Hello,

We make and pack toy building kits for several labels on our own lines. For next season we want a joystick tentacle arm: a kit that a child of ten builds at home, then works by hand. It has a flexible, cable-driven arm with a three-finger claw, and no batteries. We plan 60,000 kits a year. It is a cheap product, so cost matters in every piece, and each label wants to change some colours without paying for new tools.

The arm must bend in two halves, each at least 60° in any direction and each from its own stick. The child must also be able to close the claw and turn it through 180° without letting go of the sticks. It should pick up a wooden cube of 30 g and put it down elsewhere.

With the sticks upright, the toy has to stand on 450 x 450 mm of table and be no taller than 550 mm with the arm straight. It stands free on smooth tables and must not scratch them. We want it under 1 kg when built. No piece may be longer than 300 mm, or it won't fit our box.

Children are rough. With the base held, a stick must take a push of 20 N at hand height. Lines stretch in use, so the child must be able to reset them without retying anything.

All our kits share a PH1 screwdriver, 2.6 x 8 mm tapping screws and 0.8 mm nylon line; please stay with these. The toy must pass EN 71.

Kind regards,
Product manager, construction kits

The designer's answer:

## What the arm asks of a line

The worst hold is the lower half bent over and the upper half reaching out level. I estimate 115 g of wrist, claw and cube at about 0.32 m, and 150 g of spine at about 0.1 m. That is (0.115 x 0.32 + 0.15 x 0.1) x 9.81 = 0.5 N m at the foot. Lines 24 mm from the axis carry it with 0.5 / 0.024 = 21 N. In 0.8 mm nylon that is 42 MPa, or about 84 MPa if friction doubles the pull. Such line breaks at about 500 MPa, and at about half that at a knot. Friction, stretch and the plastic it slides on matter more, so the main bends get edges of 2.4 mm radius, three line diameters.

The 20 N push comes about 160 mm above the base's lower edge: 3.2 N m at a stick's foot.

## A base that fits the box

| Option | Result |
|---|---|
| One base plate | about 375 x 400 mm, over the 300 mm limit |
| Three pods joined by beams | longest piece 256 mm |

I take three pods on a triangle of 260 mm. Each stick pod is moulded in one with its beam to the arm pod, and a separate rear beam ties the two sticks. Nine soft suction feet hold the toy down and protect the table.

At each stick two beams share the 3.2 N m. The rear beam's tongue has a section modulus of about 66 mm³ at its screw hole, so an even share gives 1,600 / 66 = 24 MPa. ABS yields at about 40 MPa, and the whole moment would give 48 MPa. The true share in the worst direction, and the notch at the hole, must be worked out before release; if they come near yield, the tongue must be thickened.

## A spine that bends but does not twist

| Option | Result |
|---|---|
| Central coil spring | twists when the claw is turned |
| Ball joints | free to twist, so the lines wind round the spine |
| Rings on four-pin crosses | bend both ways, stiff in twist |

Rings of 60 mm stand 24 mm apart, with a cross clicked in between. Six joints make the lower half and five the upper. Rim meets rim at about 23° a joint, well beyond the 12° to 14° that an even bend of 70° needs.

The upper lines have to pass the lower half. On the rim, a lower bend would drive the upper half by the same angle. I lead them through the lower crosses, 5.5 mm from the centre. A lower bend of 70° still shifts the upper half by 70 x 5.5 / 24 = 16°. The other hand would have to correct that, so the halves are not yet fully separate. Moving the holes nearer the centre would lessen the shift but can't end it, so the buyer must agree to what is left.

The lines change from centre to rim in one rigid link between the halves. Four clips hold its two rings parallel, and its cross has four eyes that take the lines past the pin seats.

## Sticks that multiply the hand

Each stick stands on a gimbal and carries a plate with four lobes. If the lobes were also at 24 mm, 60° of arm would need about 60° of stick. At about 58 mm, the lower stick's shortest travel, 33.5°, lifts a line by 30 mm. That gives about 70° of bend. The price is force: 21 N x 58 mm = 1.2 N m, or about 11 N at a hand 110 mm above the pivot.

That force decides the feet. It exceeds the toy's weight, 0.85 x 9.81 = 8.3 N, so plain foam feet would slide. Sideways it would also tip the toy: 11 x 0.16 = 1.8 N m, against 8.3 x 0.11 = 0.9 N m from the weight, which lies about 0.11 m inside the feet. So the feet are suction cups of 18 mm, which cost more than foam. The child presses each pod down before play.

- Tipping: the three feet of the farthest pod stand over 0.2 m from the tipping edge. Even with no help from the weight they need 1.8 / 0.2 = 9 N, or 3 N each. On the 190 mm² inside a lip that is 0.016 MPa, a sixth of the air's pressure. The adhesive ring of 47 mm² that holds a foot to its pod then carries 0.06 MPa.
- Sliding: at a friction that I take as 0.6, 11 N needs 11 / 0.6 = 18 N on the table. The weight gives 8 N, and suction must give the other 10 N, or 1.1 N a foot.

Both sums are for holding still. Lifting the arm out of that hold also drags the lines round their bends, which I estimate doubles the hand's force to 22 N. Against tipping the three feet then need 22 x 0.16 / 0.2 = 18 N, or 6 N each: 0.03 MPa inside a lip and 0.13 MPa on the adhesive. Against sliding, suction must give 22 / 0.6 - 8 = 29 N, or 3.2 N a foot.

The lobe that goes down pays out about 37 mm, while the arm takes up only about 29 mm. At that stick's longest travel, 41.5°, it is about 46 mm against 34 mm. That line hangs slack near full tilt. It is also the one that carries a bent-over arm, so the lower half sinks up to 12 / 24 rad, or 29°, until it is taut. This is not solved. A tensioner on each of eight lines would cost too much, so the lobes and the deck's line holes must be moved until pay-out and take-up agree better.

## Setting the lines

A knot that is 1 mm out bends the arm by 1 / 24 rad, or 2.4°, and cannot be reset. So each bending line and each button line ends on a spool turned by a worm. With 12 teeth and a winding radius of 2.7 mm, one turn takes up 2π x 2.7 / 12 = 1.4 mm. The worm's lead angle is 7.6°, so it locks itself at any friction above about 0.13, and acetal on acetal has more.

A child will overtighten. The setting tool therefore has a sprung clutch that I estimate slips at about 6 N in a bending line. It is stowed on the rear beam.

## Claw and roll under the thumbs

The claw needs 20 mm of line and half a turn needs 25 mm. Drawn directly, that is too long a stroke for a thumb. A roller in the button's stem doubles it: 15 mm of stroke draws 30 mm, and the nylon's stretch takes the rest.

The button line passes through the centre of the gimbal, so tilting the stick hardly pulls it. It then runs along the beam to a buckle, where the arm's tool line begins. For this line, stick and arm can be threaded separately.

The left button pulls a rod that closes three linked fingers together. The right button unwinds a drum of 8 mm radius in the wrist: π x 8 = 25 mm for half a turn. Springs bring both home.

## Pieces and how they are made

At 60,000 kits, with up to ten copies of a piece in each, moulding is the only cheap way. Most shells have walls of about 2 mm and at least 1° of draft outside. Rings are alike within a section, so one tool runs in yellow or white as a label wishes.

| Pieces | Material | Process and what it asks |
|---|---|---|
| Pods, beams, forks, plates, grips, rings, wrist shells, fingers | ABS | injection moulding; open shells, ribs instead of thick sections |
| Crosses, worms, spools, buckles, drum, rod, links, latches | acetal | injection moulding; slides well and snaps; worms and rod lie in the parting |
| Rollers, claw carrier | PA6 | injection moulding; a different plastic from the acetal and ABS they run in or against |
| Feet | soft TPU | injection moulding; a self-adhesive ring on the shoulder |
| Finger pads | self-adhesive foam | die cut |
| Five springs | spring steel | coiled |
| 29 plain and 12 washer-head screws | steel | bought, 2.6 x 8 mm, PH1 |

## Building it on a kitchen table

1. Build the tool, the adjusters, the two grips and the claw.
2. Build each stick on its pod.
3. Stack crosses and rings on the arm pod's top, threading the lines on the way.
4. Close the arm pod, then add the stick pods and the rear beam.
5. Join the buckles and latch on the claw.
6. Set opposed lines in pairs with the tool.

Whether a child of ten manages the threading and knots alone isn't shown; trial builds must settle it.

For service, two latches free the claw. Its line ends in a nipple that slips sideways out of the rod, so no knot is undone.

## Check against the brief

| Target | Verdict |
|---|---|
| 60° of bend in each half | about 70° by geometry in the weakest direction; to be tested with stretch and sag; the 16° shift and the 29° of sinking stay open |
| Claw turns 180° | to be tested; the stops stand at 0 and 180°, but with the arm bent, friction and stretch in the line may cost part of the turn |
| Both worked without letting go | to be tested; one button under each thumb, but the roll button may take 35 N |
| 30 g cube | the line's 42 MPa is far below the 250 MPa or so that a knot leaves it; grip, and how low the claw reaches, to be tested |
| 450 x 450 mm of table | met; about 375 x 400 mm |
| 550 mm high | met; about 490 mm |
| Stands free, no scratches | to be tested; the worst hold asks at most 3 N of suction from a foot, and lifting the arm out of it about 6 N. No release until the feet stop both sliding and tipping on a smooth table, also with the arm stretched out sideways. How long the suction lasts, and whether the adhesive survives pulling the toy off the table, belong to the same test |
| Under 1 kg | estimated 850 g; to be weighed |
| Pieces up to 300 mm | met; 256 mm |
| 20 N push | not shown yet; rear beam 24 MPa at an even share, but the true share is still to be worked out; side beams estimated at 32 MPa; to be tested, above all with a stick hard against its stops |
| Lines reset without retying | met for the bending and button lines; the tool lines are reset through the button lines, and a spring keeps the wrist's short return line taut |
| PH1, 2.6 x 8 mm screws, 0.8 mm line | met in size and drive; the buyer must still say whether the 12 washer heads suit the shared stock |
| Colour changes | met; each moulded piece has one colour, so its tool can run another in the same plastic |
| EN 71 | to be tested; the exposed claw spring comes first |
| Cheap | not costed; the many small moulded pieces are the risk |

The weakest point in use is the roll button. I estimate 16 N of thumb force with the arm straight, and up to 35 N with it bent and friction counted. That is a lot for a child and needs an early trial. If children can't manage it, the roll must move to a finger lever, which changes the grip's tools. Nothing but the lines and the pins' friction shares a bend among the joints, so the curve will not be quite even.

Open points, not yet in the model that follows:

- Thumb or finger lever for the roll: no release until the trial decides.
- Slack bending lines: the lobes and the deck's line holes must be moved to cut the 29° of sinking.
- Shift of the upper half: the holes in the lower crosses should move nearer the centre, and the buyer must agree to what is left of the 16°.
- Rear beam's tongue: to be thickened if its true stress comes near yield.
- Free shape of the feet: the model shows them pressed flat, but the mould must form a deeper cup that springs back. Trials on the table must set its depth before the tool is cut.

design.py (build123d, millimetres) builds the pieces and their assembly, and ends with product, the parts list, where each made piece names the folder of its shop programs. Its other words: bodies: what moves as one, the first standing still; joins: how the copies of a body hold; joints: a tree, each at 0 in the pose drawn; stops: copies that meet at the end of a range; loops: pins that close a linkage; couples: gears, screws, belts and cables; springs: their two ends; cables: drawn only; order: each copy with the way it comes from, and how far; show: about six seconds of the product at work; yearly: how many are made in a year; spec: the ratings, loads, sizes and flows of such a product; tools: tool points with their payload. Part 1 of 3:

FILE: design.py
import functools
import math
from bisect import bisect
from itertools import accumulate, pairwise

from build123d import *

CUT, KEEP = Mode.SUBTRACT, Mode.INTERSECT
QUARTERS, DIAGONALS, THIRDS = (0, 90, 180, 270), (45, 135, 225, 315), (0, 120, 240)

# Throughout
WALL = 2
DRAFT = 1
PLAY = 0.2                      # running clearance between mouldings
ARM_T, BARB = 1.1, 0.6          # snap hooks
SCREW_D, SCREW_L = 2.6, 8       # tapping screws, PH1
PILOT, CLEAR, BOSS, HEAD_ROOM = 2, 3, 5.6, 6
WIDE_HEAD = 7
LINE, LINE_HOLE = 0.8, 1.6      # nylon line
BEND_R = 3 * LINE               # of every edge that a line slides round
ROLLER_D, ROLLER_RIM, ROLLER_HALF, AXLE_D, AXLE_END = 7.2, 9.2, 1.9, 2.4, 4.2       # a roller's groove, rims and axle
ROUND = (ROLLER_D + LINE) / 2   # a line's radius on it

# Base: three pods on an equilateral triangle; heights from the shells' lower edge
SPAN = 260
LIFT, FOOT_D, FOOT_T, FOOT_LIP = 3, 12, 4, 18   # suction feet, pressed flat: shoulder, height to it, and lip
POD_FLATS, POD_CORNER = 69, 31                  # arm pod, centre to flat
SEAM, POD_TOP, DISH, DRUM_TOP, GUIDE_END = 24, 46, 40, 51, 36
GUIDE_THROAT = GUIDE_END + BEND_R - 0.05
SEAM_IN, TOP_IN = 7, 16.5                       # how far its wall has leant in there
POD_SCREW_R, COLLAR_SCREW_R = 46, 21
COLLAR_FLAT = 27.4                              # clocks the collar
POD_LINE_R, POD_EYE = 6.5, (41, 43.3, 44.4)     # the upper lines' holes, in a sunk floor: its underside, their throat, its top
LINTEL, NECK_LIP = (55.5, 25), (-71.5, 9.2)     # two round lips hold a tool line down at the ends of its beam
POD_FEET = [(-56, 0), (-18, 49), (-18, -49)]
BEAMS = (-30, 30)
RAMP, COMB_AT, BEAM_START, BEAM_SCREW, SOCKET_END = 44, 69, 74, 86, 95     # along a beam, from the arm
SOCKET_FLOOR = 3.6
BEAM_HALF, BEAM_H = 28, 12
LANES, LANE_Z, COMB_SCREW_Y, COMB_TOP = (-18, -9, 9, 18), 8.2, 22, 14
DECK, MOUND, FORK_SEAT, NECK = 12.5, 20, 18.5, 75       # stick pod
STICK_POD = [(66, 34, 12), (0, 72, 12), (-61, 37, 8)]
STICK_MOUND = [(47, 27, 14), (0, 54, 14), (-47, 27, 14)]
STICK_FEET = [(50, 22), (50, -22), (-44, -36)]  # clear of the lines
STICK_LINE_R, FRONT_LINE_Y = 58, 5
LINE_EYE = (4.2, 1.85)                          # depths of a line's tube under the deck, and of its throat
LANE_POST, LANE_POST_D = -47.5, 5.6             # turns each outer line toward its side
POD_ROLLER, WELL_HALF = (-ROUND, 0, 11.8), 5.8  # turns the button line under the stick
BAR_AT, BAR_HALF, BAR_D, BAR_RISE, BAR_LEAN = 35, 17.5, 4.4, 9, 40      # guide bars, thin enough not to sink
BAR_KNEE, BAR_CORNER = 3, 6
BAR_PEG, BAR_HOOK = 1.6, (6, 2.4)
EYELET_FLANGE = (-10.5, 4.2, 5.4, 1.2)          # its two ends, half width and thickness
TIES = {"left": 120, "right": 240}              # where the rear beam leaves each pod
TIE_END, TIE_SCREWS = 67.4, (22, 41)            # rear beam: its shoulder from the middle, screws from a stick
TIE_HALF, TIE_TOP = 12.5, 6.8                   # its tongues pass under the lines
TOOL_SEAT, KNOB = 17, (23, 35)
TOOL_SPRING_D = 9.5

# Sticks: heights from the gimbal's centre
PIVOT = 50
CROSS_HALF, TRUNNION_D, TRUNNION_END = 9, 5.2, 17
LEG_IN, ELBOW_R = 19, 22.5
LOWER_FOOT, LOWER_FOOT_R, LOWER_SCREW, FOOT_RIDGE = (28, PIVOT - FORK_SEAT), 34, 27, 24.5
UPPER_FOOT, EAR = (46, 56), 22
LOWER_PEDESTAL, UPPER_PEDESTAL = 18, 36
PLATE_Z, COVER_SEAT = (46, 62), 60
PLATE = [(67.5, 10.5, 7), (54, 20, 6), (26, 36, 6), (14, 68.5, 8), (-15, 68.5, 7), (-20, 47, 30), (-22, 19, 4.5), (-41, 21, 5), (-67.5, 11, 7)]
PLATE_FLARE = 2.5
COVERS = {"front": [(40, -18, 2), (65, -9, 6), (65, 9, 6), (40, 18, 2)],
          "rear": [(39, -13, 2), (51, -17, 3), (65, -8.5, 6), (65, 8.5, 6), (51, 17, 3), (39, 13, 2)],
          "side": [(40, -15.5, 2), (66, -11.5, 6), (66, 10, 6), (38, 20, 2)]}
COVER_HOOK_AT, COVER_HOOK = 46, (5.2, 4)        # length and width
CROSS_RIB = (19.2, 49.5)                        # place and lower edge of two ribs under the plate
PLATE_PAD = 0.8                                 # thickens the deck under the grip

# Line adjusters: a worm turns a spool, as in a tuning peg
MODULE, TEETH, SHIFT, WORM_PITCH_R, WHEEL_W = 0.8, 12, 0.4, 3, 5.6      # the shifted profile thickens the teeth's roots
WORM_CENTRES = WORM_PITCH_R + MODULE * (TEETH / 2 + SHIFT)
WORM_AT, SPOOL_Z = (57, 4), 50.5                # in a lobe of the plate
SPOOL_HALF, JOURNAL_D, BARREL_D, KNOT_AT = 10, 3, 4.6, -7.2
WORM_FOOT, WORM_COLLAR, WORM_HEAD, KEY = -6.4, 9.5, 12.5, 3       # from the middle of its thread
COLLAR_D, THRUST_D = 6.8, 6.6
CASE = (41.5, 63.2, 10.1)
CASE_Z, CASE_LEDGE = (42, COVER_SEAT), 58.6

# Grips: height, front, rear, half thickness, fullness
GRIP = [(62, -20, 20, 13, 2.8), (70, -20, 25, 13.3, 2.8), (84, -20, 32, 13.7, 2.7), (102, -20, 36, 14, 2.6), (114, -20, 35, 13.8, 2.6),
        (120, -19, 34, 13.6, 2.5),
        (131, -23, 31, 12.9, 2.4), (143, -28, 25, 11.7, 2.4), (151, -32, 21, 10.6, 2.4), (158, -34.5, 15, 9.4, 2.4), (170, -34, 2, 6.6, 2.4)]
GRIP_TOP = 151
GRIP_SCREW = (9, 8)
GRIP_PEGS, PEG_D = [(-13, 80), (28.5, 112), (-18.5, 139)], 2.6      # dowels
CLIP_HOOK = (5.6, 4, 0.8)                       # length, width and barb
CLIP_ROOM = 0.25                                # between a seated clip's barb and the rib that it catches on
STEM_X, STEM, STEM_Z, STROKE = -5.5, (14, 7), (121, 174), 15
STEM_BORE, CAP_CATCH = (5.3, 1.9), 4             # half sizes; depth of the cap's catches
CAP_STANCE = (6.3, 2.4)                         # two ribs of the cap on the stem's walls: half length and inner face
BUTTON_SEAT, SPRING_NEST = 94, (4.2, 2.5)       # the spring's shelf; half width and depth of the nest on it
GRIP_ROLLER, STEM_ROLLER = (7.5, 139), (15.5, 128.5)        # the line runs twice the stroke
LINE_POST, LINE_POST_D, POST_SPLIT = (22.8, 129), 4.4, 2.5  # its dead end lies still over this
ARM_END = STEM_ROLLER[0] + ROLLER_RIM / 2 + 0.1
GRIP_WORM = (12, 103)
SPRING_D = 7.5
# A button draws 30 mm. What is left over stretches the nylon, and presses the claw shut or the drum on its stop
PULL, ROLL_PULL, BUCKLE_PULL = 20, 25, 27

# Spine: one ring mould for each section, with the end and middle rings alike
PITCH, ROOT = 24, 67            # joint to joint; height of the first joint
RING_R, RING_FOOT_R = 30, 28.5
RIM = (5.5, 18.5)               # above the ring's lower joint
BROW, NOTCH = 14.5, 15.5        # the rim's widest line; floor of its notches
WEB = (11.2, 12.8)
HOOP, HOOP_HALF = (17, 18.6), {"lower": 4.5, "upper": 2.5}      # a lower ring bears all eight lines, so its hoop is deeper
LINE_R = 24                     # bending lines
SEAT = (11, 12.8, 14.4)         # a pin's saddle, and the lips beyond it
PIN_D, MOUTH, LUG_W = 4, 3.4, 7
STRUT_AT, STRUT_T, STRUT_RISE = 27, 1.6, 8      # two ribs carry each seat's load out to the rim
ANCHOR_D = 3.2                  # across the square holes that key the anchors
CORE_LINE_R, TOOL_LINE_Y, TOOL_HOLE = 5.5, 1, 1.2       # holes in the crosses, one for each line
LEAD_EYE = (14, 7.2)            # on the middle cross: leads an upper line in, past the seats

# Wrist and claw: heights from the last joint
HEAD_R, HEAD_SEAM, SHOULDER, NECK_R, NECK_Z = 33, 33, 51, 13, (61, 71.9)
LATCH_AT, LATCH_W, LATCH_STEP = 45, 9.4, 39
WRIST_DECK, DECK_SCREW_R = (26, 28), 25
LATCH_SCREW = 23
SHOE_PULL = 14                  # of the return spring
SHOE_EYE = 1.6                  # takes the curve of that spring's loop
DRUM_R, RETURN_R = ROLL_PULL / math.pi, SHOE_PULL / math.pi     # half a turn for a full stroke
RETURN_THROW = 1.2              # the return barrel lies off centre: its lever is longest at home, where the spring is weakest
DRUM_POST, DRUM_FLANGE, DRUM_STOP = (4.4, 25, 1.6), (19, 20.4), (7.4, 3)        # post: root, top, draft; stop: reach, width
# The roll line's knot stands on top of the drum's flange, and makes its half turn on the side away from the return line and the spring
ROLL_KNOT, RETURN_KNOT = (8.5, -20), (5, 60)        # radius and angle in the drum's flange
DOG_W, DOG_TOP = 3.6, 45        # three dogs drive the claw's quill
LANE_V, LANE_FLOOR, SHOE, SPRING_POST = -12.5, 19, (-5.5, 0), 25        # return spring's lane
ROLL_HOLE, ROLL_EYE, LANE_Z_WRIST = (0, 10), (8.8, 10.45), 22.4         # the roll line's hole: its place, lower face and throat
RETURN_ROLLER = (-24, LANE_V + ROUND, LANE_Z_WRIST)
CARRIER_Z, CARRIER_R, HUB_R, HUB_OPEN = 76, 22, 20, 36
QUILL_D, ROD_D, ROD_END_D = 13, 6, 5.2          # the quill and the rod's end
QUILL_END, QUILL_BORE, ROD_TAIL = 40, 8.5, 47.5
NIPPLE, NIPPLE_SEAT = (4.4, 5.6), 49.3          # on the grip line's end
LINK, CLAW_PIN, HOOK_W = 23, 3, 4
HOOK, KNUCKLE, TIP, TIP_R = (3, 18), (32, 0), (52.5, 23.5), 2     # on a finger, from its link's pin
PAD_T, PAD_W, PAD_L, PAD_SLOPE, PAD_WRAP = 2, 5, 15, 42, 150

LEFT_TILT, RIGHT_TILT = (-17, -10), (29, -19)
BENDS = [(5, -17), (7, -17), (5, -14), (-1, -13), (5, 7), (1, 3), (0, 0), (9, -14), (10, -17), (3, -17), (5, -17), (9, -18)]
LOCKED = 6                      # the clips hold this link rigid
CLAW_ROLL = -99
MOST_BEND = 23                  # of one joint, where its rims meet
STICK_RANGE = {"left": ((-33.5, 41.5), (-41.5, 41.5)), "right": ((-43, 39), (-41.5, 40))}


def polar(r, angle):
    return r * math.cos(math.radians(angle)), r * math.sin(math.radians(angle))


def rect(x0, x1, y0, y1, r=0):
    return [(x0, y0, r), (x1, y0, r), (x1, y1, r), (x0, y1, r)]


def both_sides(points):
    """An outline from its half on one side of the X axis."""
    return [*points, *((p[0], -p[1], *p[2:]) for p in reversed(points) if p[1])]


def both_ways(points):
    """An outline from its half on one side of the Y axis."""
    return [*points, *((-p[0], *p[1:]) for p in reversed(points) if p[0])]


def flipped(points, side):
    return [(p[0], side * p[1], *p[2:]) for p in points]


def hexagon(flats, r, turn=0):
    return [(*polar(flats / math.cos(math.pi / 6), turn + 60 * k), r) for k in range(6)]


def outline(points, grow=0, z=0):
    """A closed outline through corners (x, y) or (x, y, radius), moved outward by grow."""
    corners = [Vector(p[0], p[1], z) for p in points]
    hand = math.copysign(1, sum(a.cross(b).Z for a, b in zip(corners, corners[1:] + corners[:1])))
    arcs = []
    for k, here in enumerate(corners):
        a, b = (here - corners[k - 1]).normalized(), (corners[(k + 1) % len(corners)] - here).normalized()
        turn = math.atan2(a.cross(b).Z, a.dot(b))
        here += Vector(a.Y + b.Y, -a.X - b.X) * (hand * grow / (1 + a.dot(b)))
        r = points[k][2] if len(points[k]) > 2 else 0
        r = r and max(r + grow * math.copysign(1, turn * hand), 0.2)
        lead = r * math.tan(abs(turn) / 2)
        arcs.append((here - a * lead, here + (b - a).normalized() * (r / math.cos(turn / 2) - r) if r else None, here + b * lead))
    edges = []
    for (start, crown, end), after in zip(arcs, arcs[1:] + arcs[:1]):
        edges += [Edge.make_three_point_arc(start, crown, end)] if crown is not None else []
        edges.append(Edge.make_line(end, after[0]))
    return Wire(edges)


def stack(points, *levels):
    """A solid through one outline at levels (z, grow)."""
    return Solid.make_loft([outline(points, grow, z) for z, grow in levels], ruled=True)


def lean(height, draft=DRAFT):
    return abs(height) * math.tan(math.radians(draft))


def block(points, z0, z1, draft=DRAFT, edge=0, grow=0):
    """The outline stands at z0 and narrows toward z1, where its edge is rounded."""
    solid = stack(points, (z0, grow), (z1, grow - lean(z1 - z0, draft)))
    return solid.fillet(edge, solid.edges().filter_by_position(Axis.Z, z1 - 0.01, z1 + 0.01)) if edge else solid


def slab(points, z0, mid, z1, draft=DRAFT, grow=0):
    """Drafted both ways from the parting at mid; a negative draft gives a window."""
    return stack(points, (z0, grow - lean(mid - z0, draft)), (mid, grow), (z1, grow - lean(z1 - mid, draft)))


def turned(*profile):
    """A profile (r, z) or (r, z, radius), revolved about Z."""
    return Solid.revolve(Plane.XZ * Face(outline(profile)), 360, Axis.Z)


def pin(d, z0, z1, draft=DRAFT, tip=0):
    """A round peg, boss or hole of diameter d at z0 that narrows toward z1, where it has a lead-in."""
    r, back = d / 2 - lean(z1 - z0, draft), math.copysign(tip, z1 - z0)
    return turned((0, z0), (d / 2, z0), *([(r, z1 - back), (r - tip, z1)] if tip else [(r, z1)]), (0, z1))


def eye(d, z0, z1, flare=0.4):
    """A line's hole with both mouths opened."""
    r = d / 2
    return turned((0, z0 - 0.01), (r + flare, z0 - 0.01), (r, z0 + flare), (r, z1 - flare), (r + flare, z1 + 0.01), (0, z1 + 0.01))


def horn_profile(d, z0, throat, z1):
    wall = lambda z: (d / 2 + BEND_R - math.sqrt(BEND_R ** 2 - (z - throat) ** 2), z)
    low, high = z0 - 0.01 * (z0 < throat), z1 + 0.01 * (z1 > throat)
    back = Wire.make_polygon([wall(high), (0, high), (0, low), wall(low)], close=False)
    return Plane.XZ * Face(Wire([Edge.make_three_point_arc(wall(low), wall((low + high) / 2), wall(high)), *back.edges()]))


def horn(d, z0, throat, z1):
    """A line's hole that opens on the bend radius, from its throat down to z0 and up to z1."""
    return Solid.revolve(horn_profile(d, z0, throat, z1), 360, Axis.Z)


def oval(a, b):
    """An egg of half length a along X and radius b."""
    return Solid.revolve(Face(Wire([Edge.make_ellipse(a, b, start_angle=0, end_angle=180), Edge.make_line((-a, 0), (a, 0))])), 360, Axis.X).rotate(Axis.X, -90)


def pilot(z, way):
    """A tapping screw's cored hole, from the face at z."""
    return pin(PILOT, z - 0.01 * way, z + way * (SCREW_L - 0.8), 0)


def deep_pilot(z0, z1):
    """A screw's hole that also cores out a tall boss."""
    return pin(PILOT + 0.1, z0, z1, 0.6)


def across(points, y0, y1):
    """An outline (x, z), straight across from y0 to y1."""
    return Solid.extrude(Plane.XZ.offset(-y0) * Face(outline(points)), (0, y1 - y0, 0))


def along(points, x0, x1):
    """An outline (y, z), straight along from x0 to x1."""
    return Solid.extrude(Plane.YZ.offset(x0) * Face(outline(points)), (x1 - x0, 0, 0))


def hook(length, width, barb=BARB):
    """A snap arm that hangs from z = 0 with its front on x = 0; its barb stands out toward +X, and has a square ledge."""
    side = [(-ARM_T, 0.5), (0, 0.5), (0.06, -length), (barb, -length), (barb, -length - 0.3), (-0.3, -length - 1.6), (0.15 - ARM_T, -length - 1.6)]
    return across(side, -width, width) & block(rect(-3, 3, -width / 2, width / 2), 0.5, -length - 2, 0.7)


def hook_steel(length, width, top=0.5, reach=2.4):
    """The room in front of a hook, through which the mould forms its ledge."""
    return block(rect(-0.3, reach, -width / 2, width / 2), -length, top, -0.7, 0, -lean(length + 0.5, 0.7))


def around(angles, r=0):
    return Locations(*(Rot(0, 0, a) * Pos(r, 0) for a in angles))


TO_X, TO_Y = Rot(0, 90, 0), Rot(-90, 0, 0)      # lay a shape's Z along X or Y
FLIP = Rot(180, 0, 0)
UPRIGHT = Rot(90, 0, 0)                         # stands a side view up: its Y becomes Z


# ---------------------------------------------------------------- arm pod: X points between the two beams

POD = hexagon(POD_FLATS, POD_CORNER)


def pod_wall(z0, z1, grow=0):
    """The arm pod's sloping wall between two heights on one side of the seam."""
    def leant(z):
        return SEAM_IN * z / SEAM if z0 < SEAM - 1.5 else SEAM_IN + 0.6 + (TOP_IN - SEAM_IN - 0.6) * (z - SEAM) / (POD_TOP - SEAM)
    return stack(POD, (z0, grow - leant(z0)), (z1, grow - leant(z1)))


def foot_tube(top):
    """Carries a suction foot."""
    return pin(FOOT_D + 0.6, top, FOOT_T - LIFT) - pin(FOOT_D - 3, 0, top + 1)


def pod_base_form(inset):
    low = -1 if inset else 0
    with BuildPart() as form:
        add(pod_wall(low, SEAM - inset, -inset * 1.04))
        panel = stack(POD, (low, 1.2 - inset), (17 - inset, -2.9 - inset))
        notch = along(both_ways([(8 + inset, 13.5 - inset, 1), (11 + inset, 19)]), 50, 85)
        for angle in (150, 210):
            add(panel & Rot(0, 0, angle) * (along(both_ways([(21 - inset, low), (19 - inset, 12, 2), (14 - inset, 18)]), 55, 80) - notch))
        with Locations(*((x, y) for x in (-12, 12) for y in (-66.5, 66.5))):
            add(turned((0, low), (7 - inset, low), (5.2 - inset, 19 - inset, 4.5 - inset), (0, 20 - inset)))
    return form.part


def chute(grow):
    """The ramp that takes four bending lines down to a beam, over a round crest."""
    sides = block(rect(RAMP - 6, SOCKET_END + 1, -24.8 - grow, 24.8 + grow), SOCKET_FLOOR - 0.8 * grow, SEAM + 1, -DRAFT)
    crest = [(RAMP - 1.4 * grow, SEAM + 1), (RAMP - 1.4 * grow, SEAM)] if grow else [(RAMP - 5, SEAM + 1), (RAMP - 5, SEAM + 0.2), (RAMP, SEAM, 5)]
    return sides & across([*crest, (COMB_AT - 5 - 0.6 * grow, SOCKET_FLOOR - 0.8 * grow), (100, SOCKET_FLOOR - 0.8 * grow), (100, SEAM + 1)], -40, 40)


def socket_mouth():
    """Takes a beam's tongue."""
    return block(rect(BEAM_START - PLAY, SOCKET_END + 1, -BEAM_HALF - 0.1, BEAM_HALF + 0.1), SOCKET_FLOOR, SEAM + 1, -DRAFT)


def make_pod_base():
    outer, room = pod_base_form(0), pod_base_form(WALL)
    socket = block(rect(45, SOCKET_END, -BEAM_HALF - 2.5, BEAM_HALF + 2.5), 0,
                   SEAM) & across([(45, 0), (100, 0), (100, BEAM_H), (78, BEAM_H), (60, SEAM - 1), (45, SEAM - 1)], -40, 40)
    with BuildPart() as part:
        add(outer)
        with around(BEAMS):
            add(socket)
        add(room, mode=CUT)
        with around(BEAMS):
            add(block(rect(55, SOCKET_END + 1, -BEAM_HALF - 0.4, BEAM_HALF + 0.4), -1, SOCKET_FLOOR - 1.6), mode=CUT)
        for angle in BEAMS:
            add(Rot(0, 0, angle) * chute(WALL) & pod_wall(0, SEAM - 1, -1))
        with around(BEAMS):
            add(chute(0), mode=CUT)
            add(socket_mouth(), mode=CUT)
            for x, y in ((BEAM_SCREW, 0), (COMB_AT, COMB_SCREW_Y), (COMB_AT, -COMB_SCREW_Y)):
                add(Pos(x, y) * pin(CLEAR, 0, SOCKET_FLOOR + 0.1, 0), mode=CUT)
        add(pin(70, SEAM + 1, SEAM - WALL - 1), mode=CUT)
        with around(QUARTERS, POD_SCREW_R):
            add(pin(CLEAR, SEAM - WALL - 1, SEAM + 1, 0), mode=CUT)
            add(pin(BOSS + 0.2, SEAM + 0.1, SEAM - 0.6, 0), mode=CUT)
        with Locations(*POD_FEET):
            add(foot_tube(SEAM - 1) & pod_wall(0, SEAM - 1, -1))
        with Locations(*((x, y) for x in (-12, 12) for y in (-68.6, 68.6))):
            add(pin(3, 17.5, 20.2, 0, 0.5))
    return part.part


def pod_top_form(inset):
    low, top, dish = SEAM - (1 if inset else 0), POD_TOP - inset, DISH - inset
    with BuildPart() as form:
        add(pod_wall(low, top, -inset * 1.08))
        fillet(form.edges().group_by(Axis.Z)[-1], 4 - inset)
        panel = stack(POD, (low, -SEAM_IN + 0.4 - inset), (37 - inset, -SEAM_IN - 3 - inset))
        for angle in (150, 210):
            add(panel & Rot(0, 0, angle) * along(both_ways([(14 - inset, low), (13 - inset, 33, 2), (9 - inset, 38)]), 52, 80))
        add(turned((0, dish), (32 + inset * 0.3, dish), (43 + inset * 0.3, top + 0.7), (0, top + 0.7)), mode=CUT)
        with around(QUARTERS):
            add(block([(30, -11.5 - inset), (49 + inset, -11 - inset, 10 + inset), (49 + inset, 11 + inset, 10 + inset), (30, 11.5 + inset)], POD_TOP + 1,
                      dish + 1, 10), mode=CUT)
        with around(QUARTERS, 27):
            add(Pos(0, 0, DISH - 1.5) * oval(20 - inset, 9.2 - inset))
        flats = Rot(0, 0, 45) * block(rect(-40, 40, -COLLAR_FLAT, COLLAR_FLAT), dish - 1, DRUM_TOP, 2, 0, -inset - PLAY)
        add(pin(2 * (RING_R - 2 - inset), dish - 1, DRUM_TOP - inset, 2) & flats)
    return form.part


def line_window():
    return along(both_ways([(15, SEAM - 1), (12, SEAM + 6, 2)]), 54, 66)


def make_pod_top():
    outer, room, fill = pod_top_form(0), pod_top_form(WALL), pod_top_form(WALL / 2)
    boss = Pos(POD_SCREW_R, 0) * pin(BOSS + 0.5, POD_TOP, SEAM - 0.6, 0.7) & fill.fuse(pin(120, 0, SEAM + 1, 0))
    with BuildPart() as part:
        add(outer)
        add(room, mode=CUT)
        add(block(hexagon(48.6, 9), POD_TOP + 0.1, POD_TOP - 0.5, 0) - block(hexagon(47.4, 8), POD_TOP + 1, POD_TOP - 1, 0) - pin(99.6, 0, 60, 0), mode=CUT)
        with Locations(*((x, y) for x in (-25, 25) for y in (-42, 42))):        # dummy rivets
            add(turned((0, POD_TOP - 1), (4.5, POD_TOP - 1), (4.4, POD_TOP + 0.8), (2.5, POD_TOP + 1.6), (0, POD_TOP + 1.6)))
            add(block(rect(-2, 2, -0.6, 0.6), POD_TOP + 2, POD_TOP + 1, 0), mode=CUT)
        with around([a + d for a in DIAGONALS for d in (-8, 8)]):
            add(across([(34, DISH + 0.8), (40.5, POD_TOP - 1.1), (40.5, POD_TOP), (34, POD_TOP)], -0.6, 0.6), mode=CUT)
        with around(QUARTERS):
            add(across([(33.5, POD_TOP + 0.7), (39.5, POD_TOP - 0.7), (39.5, DRUM_TOP), (33.5, DRUM_TOP)], -0.6, 0.6), mode=CUT)
        with around(BEAMS):
            add(line_window(), mode=CUT)
        x, z = LINTEL
        lintel = across([(x - 1.8, 42), (x - 1.6, z + 0.6), (x, z - 0.5, BEND_R), (x + 1.6, z + 0.6), (x + 1.8, 42)], -9, 9) & block(rect(0, 70, -8, 8), 42, SEAM)
        add([Rot(0, 0, angle) * lintel & fill for angle in BEAMS])
        with around(QUARTERS):
            add(boss)
            add(Pos(POD_SCREW_R, 0) * deep_pilot(SEAM - 0.7, DISH - 1), mode=CUT)
        with around(DIAGONALS[1::2], COLLAR_SCREW_R):
            add(pin(BOSS, DRUM_TOP - 1, ROOT - PITCH + WEB[0]) + pin(BOSS, DRUM_TOP - 1, DRUM_TOP - 5.5))
            add(pilot(ROOT - PITCH + WEB[0], -1), mode=CUT)
        with around(QUARTERS, LINE_R):       # guide tubes
            add(pin(7.6, DRUM_TOP - 1, GUIDE_END, 0.6))
            add(horn(2, GUIDE_END, GUIDE_THROAT, GUIDE_THROAT) + pin(2, GUIDE_THROAT, DRUM_TOP + 1, -0.8), mode=CUT)
        add(pin(2 * POD_LINE_R + 10, DRUM_TOP - 1, POD_EYE[0], 3))
        add(pin(2 * POD_LINE_R + 6, DRUM_TOP + 0.1, POD_EYE[2], 3), mode=CUT)
        with Locations((0, 0), *(polar(POD_LINE_R, a) for a in DIAGONALS)):
            add(horn(2.2, *POD_EYE), mode=CUT)
    return part.part


def make_line_comb():
    """Four bending lines run under it, and the tool line over it."""
    low, mid = LANE_Z + LINE / 2, COMB_TOP - 3
    fin = both_sides([(4, 0.6, 0.4), (2, 1.2, 6), (-2, 1.2, 6), (-4, 0.6, 0.4)])
    with BuildPart() as part:
        add(across([(-2.05, low, BEND_R), (2, low, 1.4), (2.05, mid), (2, COMB_TOP - 1.4, 1.4), (-2, COMB_TOP - 1.4, 1.4), (-2.05, mid + 0.1)],
                   -COMB_SCREW_Y, COMB_SCREW_Y))
        with Locations((0, -13.5), (0, -4.5), (0, 4.5), (0, 13.5)):
            add(slab(fin, SOCKET_FLOOR, mid, COMB_TOP + 0.5))
        with Locations((0, -COMB_SCREW_Y), (0, COMB_SCREW_Y)):
            add(slab(rect(-2.9, 2.9, -2.7, 2.7, 2.5), SOCKET_FLOOR, mid, COMB_TOP - 1))
            add(pilot(SOCKET_FLOOR, 1), mode=CUT)
    return part.part


# ---------------------------------------------------------------- stick pods: X points away from the arm

@functools.cache
def stick_pod_form(inset):
    low = -1 if inset else 0
    with BuildPart() as form:
        add(block(both_sides(STICK_POD), low, DECK - inset, 11, 2.5 - inset, lean(low, 11) - inset))
        add(block(both_sides([(-40, 33), (-NECK - (3 if inset else 0), 29)]), low, DECK - 1.5 if inset else DECK + 2.5, 4, 0, -inset))
        if not inset:
            add(block(both_sides([(-39, 29.5), (-NECK - 6, 25)]), 17, DECK + 0.5, 4), mode=CUT)
        add(block(both_sides(STICK_MOUND), DECK - 3, MOUND - inset, 20, 2.5 - inset, 1 - inset))
        add(block(rect(55, 69.5, -16, 16, 2.5), low, 10.5 - inset, 8, 0, -inset))
        with around((60, 120, 240, 300)):
            add(block(rect(40, 56, -8.5, 8.5), DECK - 3, 17 - inset, 14, 0, -inset))
        with around((0, 180)):      # a scoop under each guide bar
            add(across([(34 - inset, MOUND + 0.3 - inset * 0.8), (49, 16.2 - inset), (49, MOUND + 1), (34 - inset, MOUND + 1)], -15, 15)
                & block(rect(30, 50, -10.5 - inset, 10.5 + inset), MOUND + 2, DECK, 20), mode=CUT)
        add(pin(2 * (LOWER_FOOT_R + 0.3 + inset), MOUND + 1, FORK_SEAT - inset), mode=CUT)
    return form.part


def stick_line_holes():
    return [(STICK_LINE_R, 0), (0, STICK_LINE_R), (-STICK_LINE_R - 2, FRONT_LINE_Y), (0, -STICK_LINE_R)]


def hole_top(x):
    """The front hole opens in the neck, which stands above the deck."""
    return DECK + 0.5 * (x < 0)


def tie_notch():
    return along(both_ways([(TIE_HALF + 0.4, -1), (TIE_HALF + 0.1, TIE_TOP + 0.1)]), 56, 66)


def bar_socket():
    """Takes the two hooks of a guide bar's foot."""
    return block(rect(-BAR_HOOK[1] / 2, BAR_HOOK[1] / 2, -BAR_PEG, BAR_PEG), MOUND - BAR_HOOK[0] - 1, MOUND + 0.1, -0.6, 0, 0.12)


def beam():
    start, shoulder, floor = BEAM_START - SPAN, SOCKET_END + PLAY - SPAN, SOCKET_FLOOR + WALL
    with BuildPart() as part:
        add(slab(rect(start, -NECK + 1, -BEAM_HALF, BEAM_HALF), 0, SOCKET_FLOOR, BEAM_H))
        add(block(rect(start - 1, shoulder, -40, 40), -1, SOCKET_FLOOR), mode=CUT)
        add(block(rect(start - 1, 0, -BEAM_HALF + 2.2, BEAM_HALF - 2.2), -1, SOCKET_FLOOR), mode=CUT)
        add(block(rect(start - 1, 0, -BEAM_HALF + 3.6, BEAM_HALF - 3.6), BEAM_H + 1, floor, 3), mode=CUT)
        add(block(rect(-NECK - 0.3, 0, -BEAM_HALF + 3.5, BEAM_HALF - 3.5), -1, BEAM_H + 1, 0), mode=CUT)
        add(block(both_sides([(-84, 3), (-88, 6), (-158, 6), (-163, 2)]), floor - 0.5, floor + 0.8, 10))
        for side in (-1, 1):
            add(block([(-157, side * 20), (-152, side * 14), (-92, side * 14), (-87, side * 20)], floor + 0.1, SOCKET_FLOOR - 0.1, 3), mode=CUT)
        add(across([(-152, BEAM_H + 1), (-145, 7.5), (-100, 7.5), (-93, BEAM_H + 1)], -40, 40) - block(rect(-160, -80, 0.9 - BEAM_HALF, BEAM_HALF - 0.9), 7,
                BEAM_H + 2), mode=CUT)
        with Locations((BEAM_SCREW - SPAN, 0)):
            add(pin(BOSS + 0.6, floor - 0.5, BEAM_H))
            add([Rot(0, 0, a + 60) * across([(2.5, floor - 0.5), (5.6, floor - 0.5), (2.5, BEAM_H - 0.6)], -0.6, 0.6) for a in THIRDS])
            add(pilot(SOCKET_FLOOR, 1), mode=CUT)
    return part.part


def neck_cheeks(fill):
    """They carry the beam's walls on at their full depth, through the neck and in under the mound; a dummy rivet stands on each."""
    inner, post = BEAM_HALF - 3.6, (LANE_POST, LANES[-1] + (LINE + LANE_POST_D) / 2)
    with BuildPart() as cheeks:
        add(block([(-NECK + 0.6, inner), (-62, 26.8), (-38, 27.6, 1), (-38, 30.8, 1), (-60, 30.6), (-NECK + 0.6, BEAM_HALF + 0.1)], MOUND, 0, 0.6))
        with Locations(post):
            add(pin(LANE_POST_D + 0.2, MOUND, 1.5, 0.6))
            add(block(rect(-1, 1, 0, 7.5), MOUND, 1.5, 0.6))
        add(fill, mode=KEEP)
        add(Pos(*post) * pin(2.6, 1.4, DECK - 2.2, 0.6), mode=CUT)
        add(slab(rect(-NECK - 5.5, -NECK + 1.2, inner, BEAM_HALF + 0.5), 0, SOCKET_FLOOR, BEAM_H + 1.4))
        add(Pos(-NECK - 2.5, inner + 2) * pin(2.2, BEAM_H + 1, BEAM_H + 2, 10, 0.3))
        mirror(about=Plane.XZ)
    return cheeks.part


EYELET_PLAN = rect(*EYELET_FLANGE[:2], -EYELET_FLANGE[2], EYELET_FLANGE[2], 2)


def axle_slots():
    r = (AXLE_D + PLAY) / 2
    return Pos(*POD_ROLLER) * across(both_ways([(r, -r, r - 0.05), (r + 0.1, 9)]), -AXLE_END - PLAY, AXLE_END + PLAY)


def roller_well():
    """Its cheeks reach below the roller, so that a slack line stays on it; under the deck it is open toward the arm."""
    slot = block(rect(-14, 1, -ROLLER_HALF - 0.1, ROLLER_HALF + 0.1), MOUND, 4, -0.6)
    return slot - block(rect(-20, POD_ROLLER[0] - ROLLER_RIM / 2 - 0.3, -5, 5), FORK_SEAT - 3, MOUND + 1, 0)


@functools.cache
def stick_pod_shell():
    """All that the left and the right pod have alike."""
    (lip, lip_low), holes = NECK_LIP, [Pos(x, y, hole_top(x)) for x, y in stick_line_holes()]
    bar_feet = [Pos(x, y) for x in (-BAR_AT, BAR_AT) for y in (-BAR_HALF, BAR_HALF)]
    with BuildPart() as part:
        add(stick_pod_form(0))
        add(stick_pod_form(WALL), mode=CUT)
        add(beam())
        add(neck_cheeks(stick_pod_form(WALL / 2)))
        add(across([(lip - 2.5, DECK - 0.6), (lip - 2.5, lip_low, BEND_R), (lip + 2.5, lip_low, BEND_R), (lip + 2.5, DECK - 0.6)], -2.5, 2.5))
        with Locations(*((-61, y) for y in (-18, -9, 0, 9, 18))):
            add(block(rect(-15, 12.5, -0.6, 0.6), DECK + 1, DECK + 0.1, 0), mode=CUT)
        with around((57, 123, 237, 303)):
            add(block(rect(35.5, 41, -0.5, 0.5), MOUND + 0.1, MOUND - 0.5, 5), mode=CUT)
        with Locations(*holes):
            add(pin(8, -1, -LINE_EYE[0], 3))
            add(horn(2, -LINE_EYE[0], -LINE_EYE[1], 0), mode=CUT)
        with Locations((STICK_LINE_R - 4.5, 0), (-3, STICK_LINE_R - 3.5), (-3, 3.5 - STICK_LINE_R), (-STICK_LINE_R - 6, FRONT_LINE_Y)):
            add(block(rect(-1.1, 1.1, -1.1, 1.1, 0.3), DECK + 0.6, DECK - 0.8), mode=CUT)
        add([block(EYELET_PLAN, FORK_SEAT - 1, FORK_SEAT - 3, DRAFT, 0, 1.7), block(both_sides([(3.2, WELL_HALF, 5), (-9.8, WELL_HALF, 2)]), FORK_SEAT - 2.5, 5.5)])
        add([roller_well(), axle_slots(), block(EYELET_PLAN, FORK_SEAT - EYELET_FLANGE[3], MOUND, 0, 0, PLAY / 2)], mode=CUT)
        with Locations((0, LOWER_SCREW), (0, -LOWER_SCREW)):
            add(pin(CLEAR, FORK_SEAT - WALL - 1, MOUND, 0), mode=CUT)
        with Locations(*bar_feet):
            add(pin(6.8, MOUND - 1, MOUND - BAR_HOOK[0] + 0.1))
            add(bar_socket(), mode=CUT)
    return part.part


def stick_pod(tie):
    """tie: the direction of the rear beam."""
    shell, fill, feet = stick_pod_shell(), stick_pod_form(WALL / 2), [Pos(x, y if tie < 180 else -y) for x, y in STICK_FEET]
    with BuildPart() as part:
        add(shell)
        with around([tie]):
            add([Pos(r, 0) * pin(BOSS + 0.2, FORK_SEAT - 1 if r < LOWER_FOOT_R else MOUND - 1, TIE_TOP, 0.6) for r in TIE_SCREWS])
            add([tie_notch(), *(Pos(r, 0) * deep_pilot(TIE_TOP - 0.1, FORK_SEAT - WALL) for r in TIE_SCREWS)], mode=CUT)
        add([place * foot_tube(MOUND) & fill for place in feet])
        with Locations(*feet):
            add(pin(FOOT_D + 0.6, -1, FOOT_T - LIFT), mode=CUT)
    return part.part


def make_left_pod():
    return stick_pod(TIES["left"])


def make_right_pod():
    return stick_pod(TIES["right"])


def make_guide_bar():
    """Lies on its side: X runs between its feet, Y is up, and it leans toward -Z."""
    r = BAR_D / 2
    with BuildPart() as part:
        with BuildLine(Plane(Pos(0, r, 0) * Rot(-BAR_LEAN, 0, 0))) as path:
            half = [(BAR_HALF - BAR_CORNER, BAR_RISE), (BAR_HALF, BAR_KNEE), (BAR_HALF, 0)]
            FilletPolyline(*((-x, y) for x, y in reversed(half)), *half, radius=6)
        with BuildSketch(Plane(path.line @ 0, z_dir=path.line % 0)):
            Circle(r - 0.05)
        sweep(path=path.line)
        with Locations((-BAR_HALF, 0), (BAR_HALF, 0)):
            add(TO_Y * turned((0, 0), (r + 0.1, 0), (r + 0.1, 2 * r + 0.1, r), (0, 2 * r + 0.1)))
            add([TO_Y * Rot(0, 0, a) * Pos(BAR_PEG, 0) * hook(*BAR_HOOK) for a in (0, 180)])
    return part.part


def make_eyelet():
    """The lower fork's foot holds its flange down, and its two fingers hold the roller's axle down."""
    low, top, (x, _, z) = -EYELET_FLANGE[3], LOWER_FOOT[1] - FOOT_RIDGE + 0.3, POD_ROLLER
    with BuildPart() as part:
        add(block(EYELET_PLAN, low, -0.1, 0))
        add(pin(5.7, -0.1, top, 0.6, 0.3))
        for side in (-1, 1):
            add(block(flipped(rect(x - 1.2, x + 1.2, ROLLER_HALF + 0.3, AXLE_END + 0.1), side), low, z + (AXLE_D + PLAY) / 2 - FORK_SEAT))
        add(pin(2, low - 0.1, top - 1, -0.6) + horn(2.2, top - 1.4, top - 1.4, top), mode=CUT)
    return part.part


TIE_TIP = SPAN / 2 - TIE_SCREWS[0] + 5


def rear_beam_form(inset):
    low = -1 if inset else 0
    with BuildPart() as form:
        with around((0, 180)):
            add(block(rect(58, TIE_TIP, -TIE_HALF, TIE_HALF, 3), low, TIE_TOP - inset, 2, 0, -inset))
            add(block(rect(20, 58, -14.8, 14.8), low, 6 - inset, 4, 2.6 - inset, -inset))       # a dummy pipe along each side
        add(block(rect(-TIE_END + 1, TIE_END - 1, -12, 12), low, 8 - inset, 8, 0, -inset))
        add(block(rect(-TIE_END + 1, TIE_END - 1, -8.5, 8.5, 6), 5 - inset, 12.5 - inset, 12, 3 - inset, -inset))
        add([block(rect(x0, x1, -15.5, 15.5), low, 9.5 - inset, 6, 0, -inset) for x0, x1 in ((inset / 2 - TIE_END, -55), (-23, 23), (55, TIE_END - inset / 2))])
        add(block(hexagon(14, 3), 6 - inset, TOOL_SEAT - inset, 5, 0, -inset))
    return form.part


def make_rear_beam():
    room, fill = rear_beam_form(WALL), rear_beam_form(WALL / 2)
    with BuildPart() as part:
        add(rear_beam_form(0))
        add(room, mode=CUT)
        with around((0, 180)):
            # two ribs run from each tongue past its shoulder
            add([block(rect(45, TIE_TIP - 1, y - 0.8, y + 0.8), TOOL_SEAT, 0, 0.6) & fill for y in (-6, 6)])
            add(block(rect(24.5, 30.5, -0.6, 0.6, 0.5), 13, 11.9, 5), mode=CUT)
            add(block(rect(47.7, 48.3, -6.8, 6.8), 9, 13, -2) - rear_beam_form(0.3), mode=CUT)
        add(pin(11, TOOL_SEAT - 1, 7))
        add(pin(7.1, TOOL_SEAT + 0.1, 6, 0.6), mode=CUT)
        with Locations(*((side * (SPAN / 2 - r), 0) for side in (-1, 1) for r in TIE_SCREWS)):
            add(pin(CLEAR, 0, TIE_TOP + 1, 0), mode=CUT)
    return part.part


def make_foot():
    """A suction cup, drawn pressed flat on the table. Its shoulder sticks to a foot tube, and its stem takes the side push."""
    lip, shoulder, stem = FOOT_LIP / 2, FOOT_D / 2, (FOOT_D - 3 - PLAY) / 2
    with BuildPart() as part:
        add(turned((0, 0.8), (5, 0.8), (lip - 1.2, 0), (lip, 0), (lip, 0.6), (shoulder, 1.6), (shoulder, FOOT_T), (stem, FOOT_T),
                   (stem - 0.1, FOOT_T + 3), (0, FOOT_T + 3)))
    return part.part


# ---------------------------------------------------------------- adjusting tool: its sprung teeth slip at the right line tension

# The hand's push goes from the knob's roof straight into the bit's tip, so it does not alter the spring's force on the teeth
SLEEVE_FLOOR, CLUTCH = TOOL_SEAT + 2, (27.4, 29.2)
KNOB_BORE, KNOB_HOOK = 11.5, (6.1, 5)


def clutch_teeth(grow):
    """Ramps of 10 degrees under 3 N: they slip at about 8 N mm, which is 6 N in a line."""
    return [Rot(0, 0, a) * along(both_ways([(0, CLUTCH[1] - 0.4 - grow), (2.8 + 5 * grow, CLUTCH[1] + 0.1)]), 4.2 - grow, 6.6 + grow) for a in QUARTERS]


def knob_hooks():
    return [Rot(0, 0, a) * Pos(KNOB_BORE - 0.15, 0, SLEEVE_FLOOR) * FLIP for a in (90, 270)]


def knob_window():
    """Takes a hook's barb, which a driver can press in from outside."""
    return block(rect(-1, 4, -KNOB_HOOK[1] / 2 - 0.3, KNOB_HOOK[1] / 2 + 0.3), 0.1 - KNOB_HOOK[0], -KNOB_HOOK[0] - 1.9, 0)


def knob_hook_gap():
    """Frees a hook from the sleeve's wall."""
    return block(rect(-2, 3, -KNOB_HOOK[1] / 2 - 1.1, KNOB_HOOK[1] / 2 + 1.1), 0, -9, -DRAFT)


def make_tool_knob():
    with BuildPart() as part:
        add(block(hexagon(13.5, 3), *KNOB, 2, 1.5))
        add(block(hexagon(KNOB_BORE, 1.5), KNOB[0] - 0.01, KNOB[0] + 3, 0), mode=CUT)
        add(block(hexagon(11.2, 1.5), KNOB[0], KNOB[1] - WALL, 2), mode=CUT)
        add(pin(5.6, KNOB[1] - 1, KNOB[1] - 3.5) - pin(3, KNOB[0], KNOB[1], 0))       # centres the bit's tip
        add(pin(17, KNOB[1] + 1, KNOB[1] - 0.4, 0) - pin(14.5, KNOB[0], KNOB[1] + 2, 0), mode=CUT)
        with Locations(*knob_hooks()):
            add(knob_window(), mode=CUT)
    return part.part


def make_tool_sleeve():
    with BuildPart() as part:
        add(block(hexagon(12.6, 2.5), KNOB[0], TOOL_SEAT, 4))
        add(block(hexagon(KNOB_BORE - 0.15, 1.5), KNOB[0], KNOB[0] + 2.8, 0))
        add(block(hexagon(10.1, 1.5), KNOB[0] + 3, SLEEVE_FLOOR), mode=CUT)
        add(pin(TOOL_SPRING_D + 2.6, SLEEVE_FLOOR - 0.5, SLEEVE_FLOOR + 1.2, 0) - pin(TOOL_SPRING_D + 0.4, TOOL_SEAT, KNOB[0], 0))
        add(pin(6.9, TOOL_SEAT - 1, KNOB[0], 0), mode=CUT)
        with Locations(*knob_hooks()):
            add(knob_hook_gap(), mode=CUT)
            add(hook_steel(*KNOB_HOOK, top=3), mode=CUT)
            add(hook(*KNOB_HOOK))
    return part.part


def make_tool_clutch():
    """It slides in the knob's hexagon, and the spring lifts it against the bit's teeth"""
    with BuildPart() as part:
        add(block(hexagon(10.75, 2), *CLUTCH))
        add(pin(7.1, CLUTCH[0] - 1, CLUTCH[1] + 1, 0), mode=CUT)
        add(clutch_teeth(0.05), mode=CUT)
    return part.part


def make_tool_bit():
    flange = CLUTCH[1] + 1.6
    with BuildPart() as part:
        add(pin(6.85, CLUTCH[1], 6, 0.6, 0.4))
        add(pin(14.5, CLUTCH[1], flange, 0))
        add(clutch_teeth(0))
        add(pin(2.8, flange, KNOB[1] - WALL, DRAFT, 0.7))
        add(pin(2.9, 9, CLUTCH[1] - 0.4, 0.6), mode=CUT)
        add(block(rect(-KEY / 2, KEY / 2, -KEY / 2, KEY / 2), 5.9, 10, grow=0.15), mode=CUT)
    return part.part


# ---------------------------------------------------------------- buckles: the plug's two prongs snap through the socket's gate, and are pinched to let go

GATE, GATE_HALF = (-4, -1), 4.2
BUCKLE_Z = (-3.8, -1.6, 1.4, 2.6)       # the socket's underside, floor, roof and top


def line_groove():
    """Each half's line lies in this, and locks in two holes in its floor."""
    return block(rect(-20, 20, -0.6, 0.6), -0.5, 3, -DRAFT)


def buckle_gate():
    """Open underneath, so that the mould can form the roof."""
    return block(rect(GATE[0] - 0.1, 2, -GATE_HALF - 0.1, GATE_HALF + 0.1), BUCKLE_Z[0], BUCKLE_Z[2], 0.8)


def make_buckle_socket():
    low, floor, _, top = BUCKLE_Z
    with BuildPart() as part:
        add(block(both_sides([(GATE[1], 6.6, 1), (-8, 6.6, 1), (-11, 3.2), (-17, 2.6, 1.5)]), low, floor, 2))
        add(block(rect(*GATE, -6.5, 6.5, 0.8), floor - 0.5, top))
        add(block(both_sides([(-8.4, 3.2), (-16.8, 2.4, 1.3)]), floor - 0.5, 1.5, 2))
        add(buckle_gate(), mode=CUT)
        add(Pos(-28, 0) * line_groove(), mode=CUT)
        with Locations((-14.5, 0), (-11.5, 0)):
            add(pin(1.1, 0, low - 1, 0), mode=CUT)
    return part.part


def make_buckle_plug():
    low, back, catch = BUCKLE_Z[1] + 0.1, GATE_HALF - 0.15, GATE[0] - 0.1
    prong = [(4.5, back), (catch, back), (catch + 0.1, back + 0.95), (catch - 1.5, back + 0.95), (-8.2, back - 0.4), (-8.2, back - 1.3), (4.5, back - 1.5)]
    with BuildPart() as part:
        add(block(prong, low, BUCKLE_Z[2] - PLAY, 0))
        mirror(about=Plane.XZ)
        add(block(both_sides([(16, 2.6, 1.5), (7, 2.6), (7, 4.4, 0.8), (4, 4.4, 0.8)]), low, 2.4, 2))
        add(line_groove(), mode=CUT)
        with Locations((13.5, 0), (10.5, 0)):
            add(pin(1.1, -4, 0, 0), mode=CUT)
    return part.part


# ---------------------------------------------------------------- spine

def lug_window(length):
    """The core that forms the underside of a seat's lips comes up through this."""
    half = (PIN_D + PLAY) / 2
    return along(both_ways([(half + 0.15, -length - 2.5), (half, 0.6), (MOUTH / 2, 1.35)]), 10, 17) & block(rect(SEAT[1], SEAT[2] + 0.8, -5, 5), 1.4,
            -length - 3, -0.7)


@functools.cache
def lug(length):
    """A seat for a cross's pin on the X axis, on a post that reaches down by length: a saddle, and two lips that the pin clicks past."""
    half = (PIN_D + PLAY) / 2
    with BuildPart() as seat:
        add(block(rect(SEAT[0] - 0.1, SEAT[2] + 0.1, -LUG_W / 2 - 0.2, LUG_W / 2 + 0.2), -length, 2.6, 0.6))
        add(along(both_ways([(half, -half, half - 0.01), (half + 0.05, 3)]), 9, SEAT[1]), mode=CUT)
        add(along(both_ways([(MOUTH / 2, 1), (MOUTH / 2, 1.7), (MOUTH / 2 + 0.6, 2.7)]), SEAT[1], 16), mode=CUT)
    return seat.part


@functools.cache
def struts():
    """A seat's two ribs, placed like the seat."""
    mid, start, end = -PITCH / 2, Vector(SEAT[1] - 0.6, LUG_W / 2 - 0.6), Vector(*polar(RING_FOOT_R - 0.9, STRUT_AT))
    length, heading = (end - start).length, math.degrees(math.atan2(end.Y - start.Y, end.X - start.X))
    side = [(0, mid - 2.5), (length, mid - 3), (length, mid + 3), (2.5, mid + STRUT_RISE), (0, mid + STRUT_RISE)]
    rib = Pos(start) * Rot(0, 0, heading) * (slab(rect(0, length, -STRUT_T / 2, STRUT_T / 2), mid - 4, mid, 0, 0.7) & across(side, -2, 2))
    return [rib, rib.mirror(Plane.XZ)]


def up_lugs():
    return [Rot(0, 0, a) * Pos(0, 0, PITCH) for a in (90, 270)]


def down_lugs():
    return [Rot(0, 0, a) * FLIP for a in (0, 180)]

def spider(z0, z1, outer, half):
    """Four web sectors with their tongues toward the centre, and the hoop that ties them."""
    mid = (z0 + z1) / 2
    with BuildPart() as web:
        with around(QUARTERS):
            add(block(both_sides([(SEAT[0] - 0.1, LUG_W / 2 + 0.2), (HOOP[0], LUG_W / 2 + 0.2), polar(HOOP[0] + 0.8, 28), polar(outer + 6, 28)]), z0, z1, 0))
        add(pin(2 * outer, z0 - 1, z1 + 1, 0), mode=Mode.INTERSECT)
        add(turned((HOOP[0] + 0.1, mid - half), (HOOP[1] - 0.1, mid - half), (HOOP[1], mid), (HOOP[1] - 0.1, mid + half), (HOOP[0] + 0.1, mid + half),
                   (HOOP[0], mid)))
    return web.part


def rim_notch(floor):
    return along(both_ways([(2.4, floor, 0.8), (4, floor + 4)]), RING_R - 4, RING_R + 2)


def anchor_stem(grow=0):
    half = ANCHOR_D / 2 + grow
    return rect(-half, half, -half, half, 0.7)


def anchor_hole():
    """Both mouths are opened for the line."""
    return stack(anchor_stem(), *((PITCH / 2 + z, flare) for z, flare in ((-1.51, 0.3), (-1.1, 0), (1.1, 0), (1.51, 0.3))))


def line_slot():
    """Round all along both mouths."""
    side = Pos(0, 1) * horn_profile(1.9, PITCH / 2 - 1.9, PITCH / 2, PITCH / 2 + 1.9)
    half = Solid.revolve(side, 180, Axis((0, 1, 0), (0, 0, 1))) + Solid.extrude(side, (0, -2, 0))
    return half + half.rotate(Axis.Z, 180)


def ring(section):
    mid = PITCH / 2
    with BuildPart() as part:
        add(turned((RING_FOOT_R - 1.7, RIM[0]), (RING_FOOT_R, RIM[0], 0.4), (RING_R, BROW), (RING_R - 0.1, RIM[1], 0.5), (RING_R - 1.7, RIM[1], 0.5),
                   (RING_R - 2, BROW), (RING_FOOT_R - 1.8, WEB[0])))
        scallop = turned((RING_FOOT_R - 0.5, RIM[0] - 1), (32, RIM[0] - 1), (32, BROW - 0.5), (RING_R - 0.1, BROW - 0.5), (RING_FOOT_R + 0.3, BROW - 2.2))
        with around(QUARTERS):
            add(scallop & along(both_ways([(15, RIM[0] - 1), (13, BROW - 0.8, 5)]), 20, 33), mode=CUT)
        with around(DIAGONALS):
            add(rim_notch(NOTCH), mode=CUT)
            add(across([(RING_FOOT_R - 0.3, RIM[0] - 0.2), (RING_R - 0.2, BROW), (RING_R - 0.25, NOTCH + 1), (32, NOTCH + 1), (32, RIM[0] - 0.2)], -0.2, 0.2), mode=CUT)
        add(spider(*WEB, RING_FOOT_R - 0.4, HOOP_HALF[section]))
        with Locations(*up_lugs(), *down_lugs()):
            add(lug(WEB[0]))
            add(struts())
            add(lug_window(WEB[0]), mode=CUT)
        with around(QUARTERS, LINE_R):
            if section == "upper":
                add(slab([(-2.8, -3.8, 2.6), (3.6, -3.8), (3.6, 3.8), (-2.8, 3.8, 2.6)], mid - 1.9, mid, mid + 1.9))
                add(line_slot(), mode=CUT)
            else:
                add(pin(ANCHOR_D + 2.6, mid - 1.5, mid + 1.5, 0))
                add(anchor_hole(), mode=CUT)
    return part.part


def make_lower_ring():
    return ring("lower")


def make_upper_ring():
    return ring("upper")


def spine_cross(half, arm, holes=(), eyes=()):
    """half: of its square centre; arm: half an arm's width and thickness."""
    shoulder, face = SEAT[0] - PLAY, 1.95
    with BuildPart() as part:
        add(slab(rect(-half, half, -half, half, 2), -face, 0, face))
        with around(QUARTERS):
            add(slab(both_sides([(half - 2, arm[0] + 1.2), (half + 1, arm[0], 3), (shoulder, arm[0])]), -arm[1], 0, arm[1]))
            add(TO_X * pin(PIN_D, shoulder - 1, SEAT[2] + 0.4, 0, 0.4))
            for x, y in eyes:
                add(slab([(2, 1), (shoulder - 0.3, 1), (shoulder - 0.3, y - 3), (x + 3, y - 3, 2.9), (x + 3, y + 3, 2.9), (x - 3, y + 3, 2.9), (2, half)], -1.6, 0, 1.6))
                add(Pos(x, y) * horn(2.6, -1.6, 0, 1.6), mode=CUT)
        with Locations((0, -TOOL_LINE_Y), (0, TOOL_LINE_Y)):
            add(horn(TOOL_HOLE, -face, 0, face), mode=CUT)
        for hole in holes:
            add(Pos(*hole) * horn(LINE_HOLE, -face, 0, face), mode=CUT)
    return part.part


def make_lower_cross():
    """It also carries the upper section's four lines, close to the neutral axis."""
    return spine_cross(8, (3.2, 1.95), holes=[polar(CORE_LINE_R, a) for a in DIAGONALS])


def make_middle_cross():
    """In the locked joint: its four eyes lead the upper lines in from the rim"""
    return spine_cross(5, (2.8, 1.6), eyes=[LEAD_EYE])


def make_upper_cross():
    return spine_cross(5, (2.8, 1.6))


def collar_arch(grow=0):
    return Pos(0, 0, DISH - 1.5 - ROOT + PITCH) * TO_X * pin(19 + 2 * grow, RING_R - 4, RING_R + 2, 0)


def collar_panel():
    """A flat, sunk in the wall behind each screw."""
    low = DISH - ROOT + PITCH
    return block(both_sides([(RING_R - 1.15, 7), (RING_R + 2, 7)]), low - 1, RIM[1], 0.6) & along(both_ways([(9, low - 1), (6.5, BROW, 2.5)]), 20, 40)


def make_root_collar():
    low, top = DISH - ROOT + PITCH, RIM[1]
    with BuildPart() as part:
        add(turned((RING_R - 1.8, low), (RING_R, low), (RING_R - 0.4, top, 0.5), (RING_R - 2, top, 0.5), (RING_R - 2.15, WEB[1]), (SEAT[0] - 0.1, WEB[1]),
                   (SEAT[0] - 0.1, WEB[0]), (RING_R - 2.1, WEB[0])))
        with around(QUARTERS):
            add(collar_arch(1.6) & turned((RING_R - 1, low), (RING_R + 0.6, low), (RING_R + 0.3, top), (RING_R - 1, top)))
            add(collar_arch(), mode=CUT)
        with around(DIAGONALS[::2]):
            add(rim_notch(NOTCH), mode=CUT)
            add(block(rect(RING_R - 0.25, RING_R + 1, -0.15, 0.15), low - 1, top, -1.2), mode=CUT)
        with around(DIAGONALS[1::2]):
            add(block(rect(COLLAR_FLAT - 0.2, RING_R, -8, 8), WEB[0], low, 0.8) & pin(2 * RING_R - 2, low, top, 0))
            add(collar_panel(), mode=CUT)
        with Locations(*up_lugs()):
            add(lug(WEB[0]))
            add(struts())
            add(lug_window(WEB[0]), mode=CUT)
        with around(QUARTERS, LINE_R):
            add(pin(ANCHOR_D + 2.2, WEB[1], WEB[1] + 2, 0))
            add(eye(ANCHOR_D - 1, WEB[0], WEB[1] + 2), mode=CUT)
        with around(DIAGONALS[1::2], COLLAR_SCREW_R):
            add(pin(CLEAR, WEB[0] - 1, WEB[1] + 1, 0), mode=CUT)
    return part.part


def make_bridge_clip():
    """Side view, X outward from the spine, Y from the locked joint. Both rims bear on its solid middle; two sprung barbs behind them only keep it in."""
    low, high, nose = NOTCH - PITCH + 0.05, RIM[0] - 0.05, HOOP[1] + 1
    mid, lower_rim, upper_rim = (low + high) / 2, RING_R - 2.05, RING_FOOT_R - 1.8

    def barb(seat, rim, way):
        """From the prong round one barb to the middle's face; way: up or down."""
        y = lambda rise: seat + way * rise
        return [(nose, y(-1.4), 0.6), (rim - 0.5, y(0.7)), (rim, y(0.7)), (rim, y(-0.4)), (nose + 1.2, y(-2.2), 0.3), (nose + 1.2, mid + way * 1.1, 0.5),
                (rim + 1, mid + way * 1.1, 1), (rim + 1, y(0))]

    bar = [(RING_R + 0.2, low), (RING_R + 0.2, low - 2.2), (RING_R + 4.2, low - 1, 3), (RING_R + 4.2, high + 3, 3), (RING_R - 0.5, high + 4.2),
           (RING_FOOT_R + 0.2, high)]
    with BuildPart() as part:
        add(slab([*barb(low, lower_rim, -1), *bar, *reversed(barb(high, upper_rim, 1))], -1.9, 0, 1.9, 0))
        fillet([e for e in part.edges() if abs(e.center().Z) > 1.8 and e.center().X > RING_R + 1], 1.2)
    return part.part


def make_line_anchor():
    """The line goes up the stem, and down and up through the wings, which locks it; its pull keeps the anchor seated."""
    with BuildPart() as part:
        add(block(rect(-2.6, 2.6, -5, 5, 2.4), 0, 2.2, 0, 0.5))
        add(block(anchor_stem(-PLAY / 2), 0, -2.8, 0, 0.3))
        with Locations((0, 3.1), (0, -3.1)):
            add(pin(1.1, -1, 3, 0), mode=CUT)
        add(pin(1.1, -4, 3, 0), mode=CUT)
    return part.part
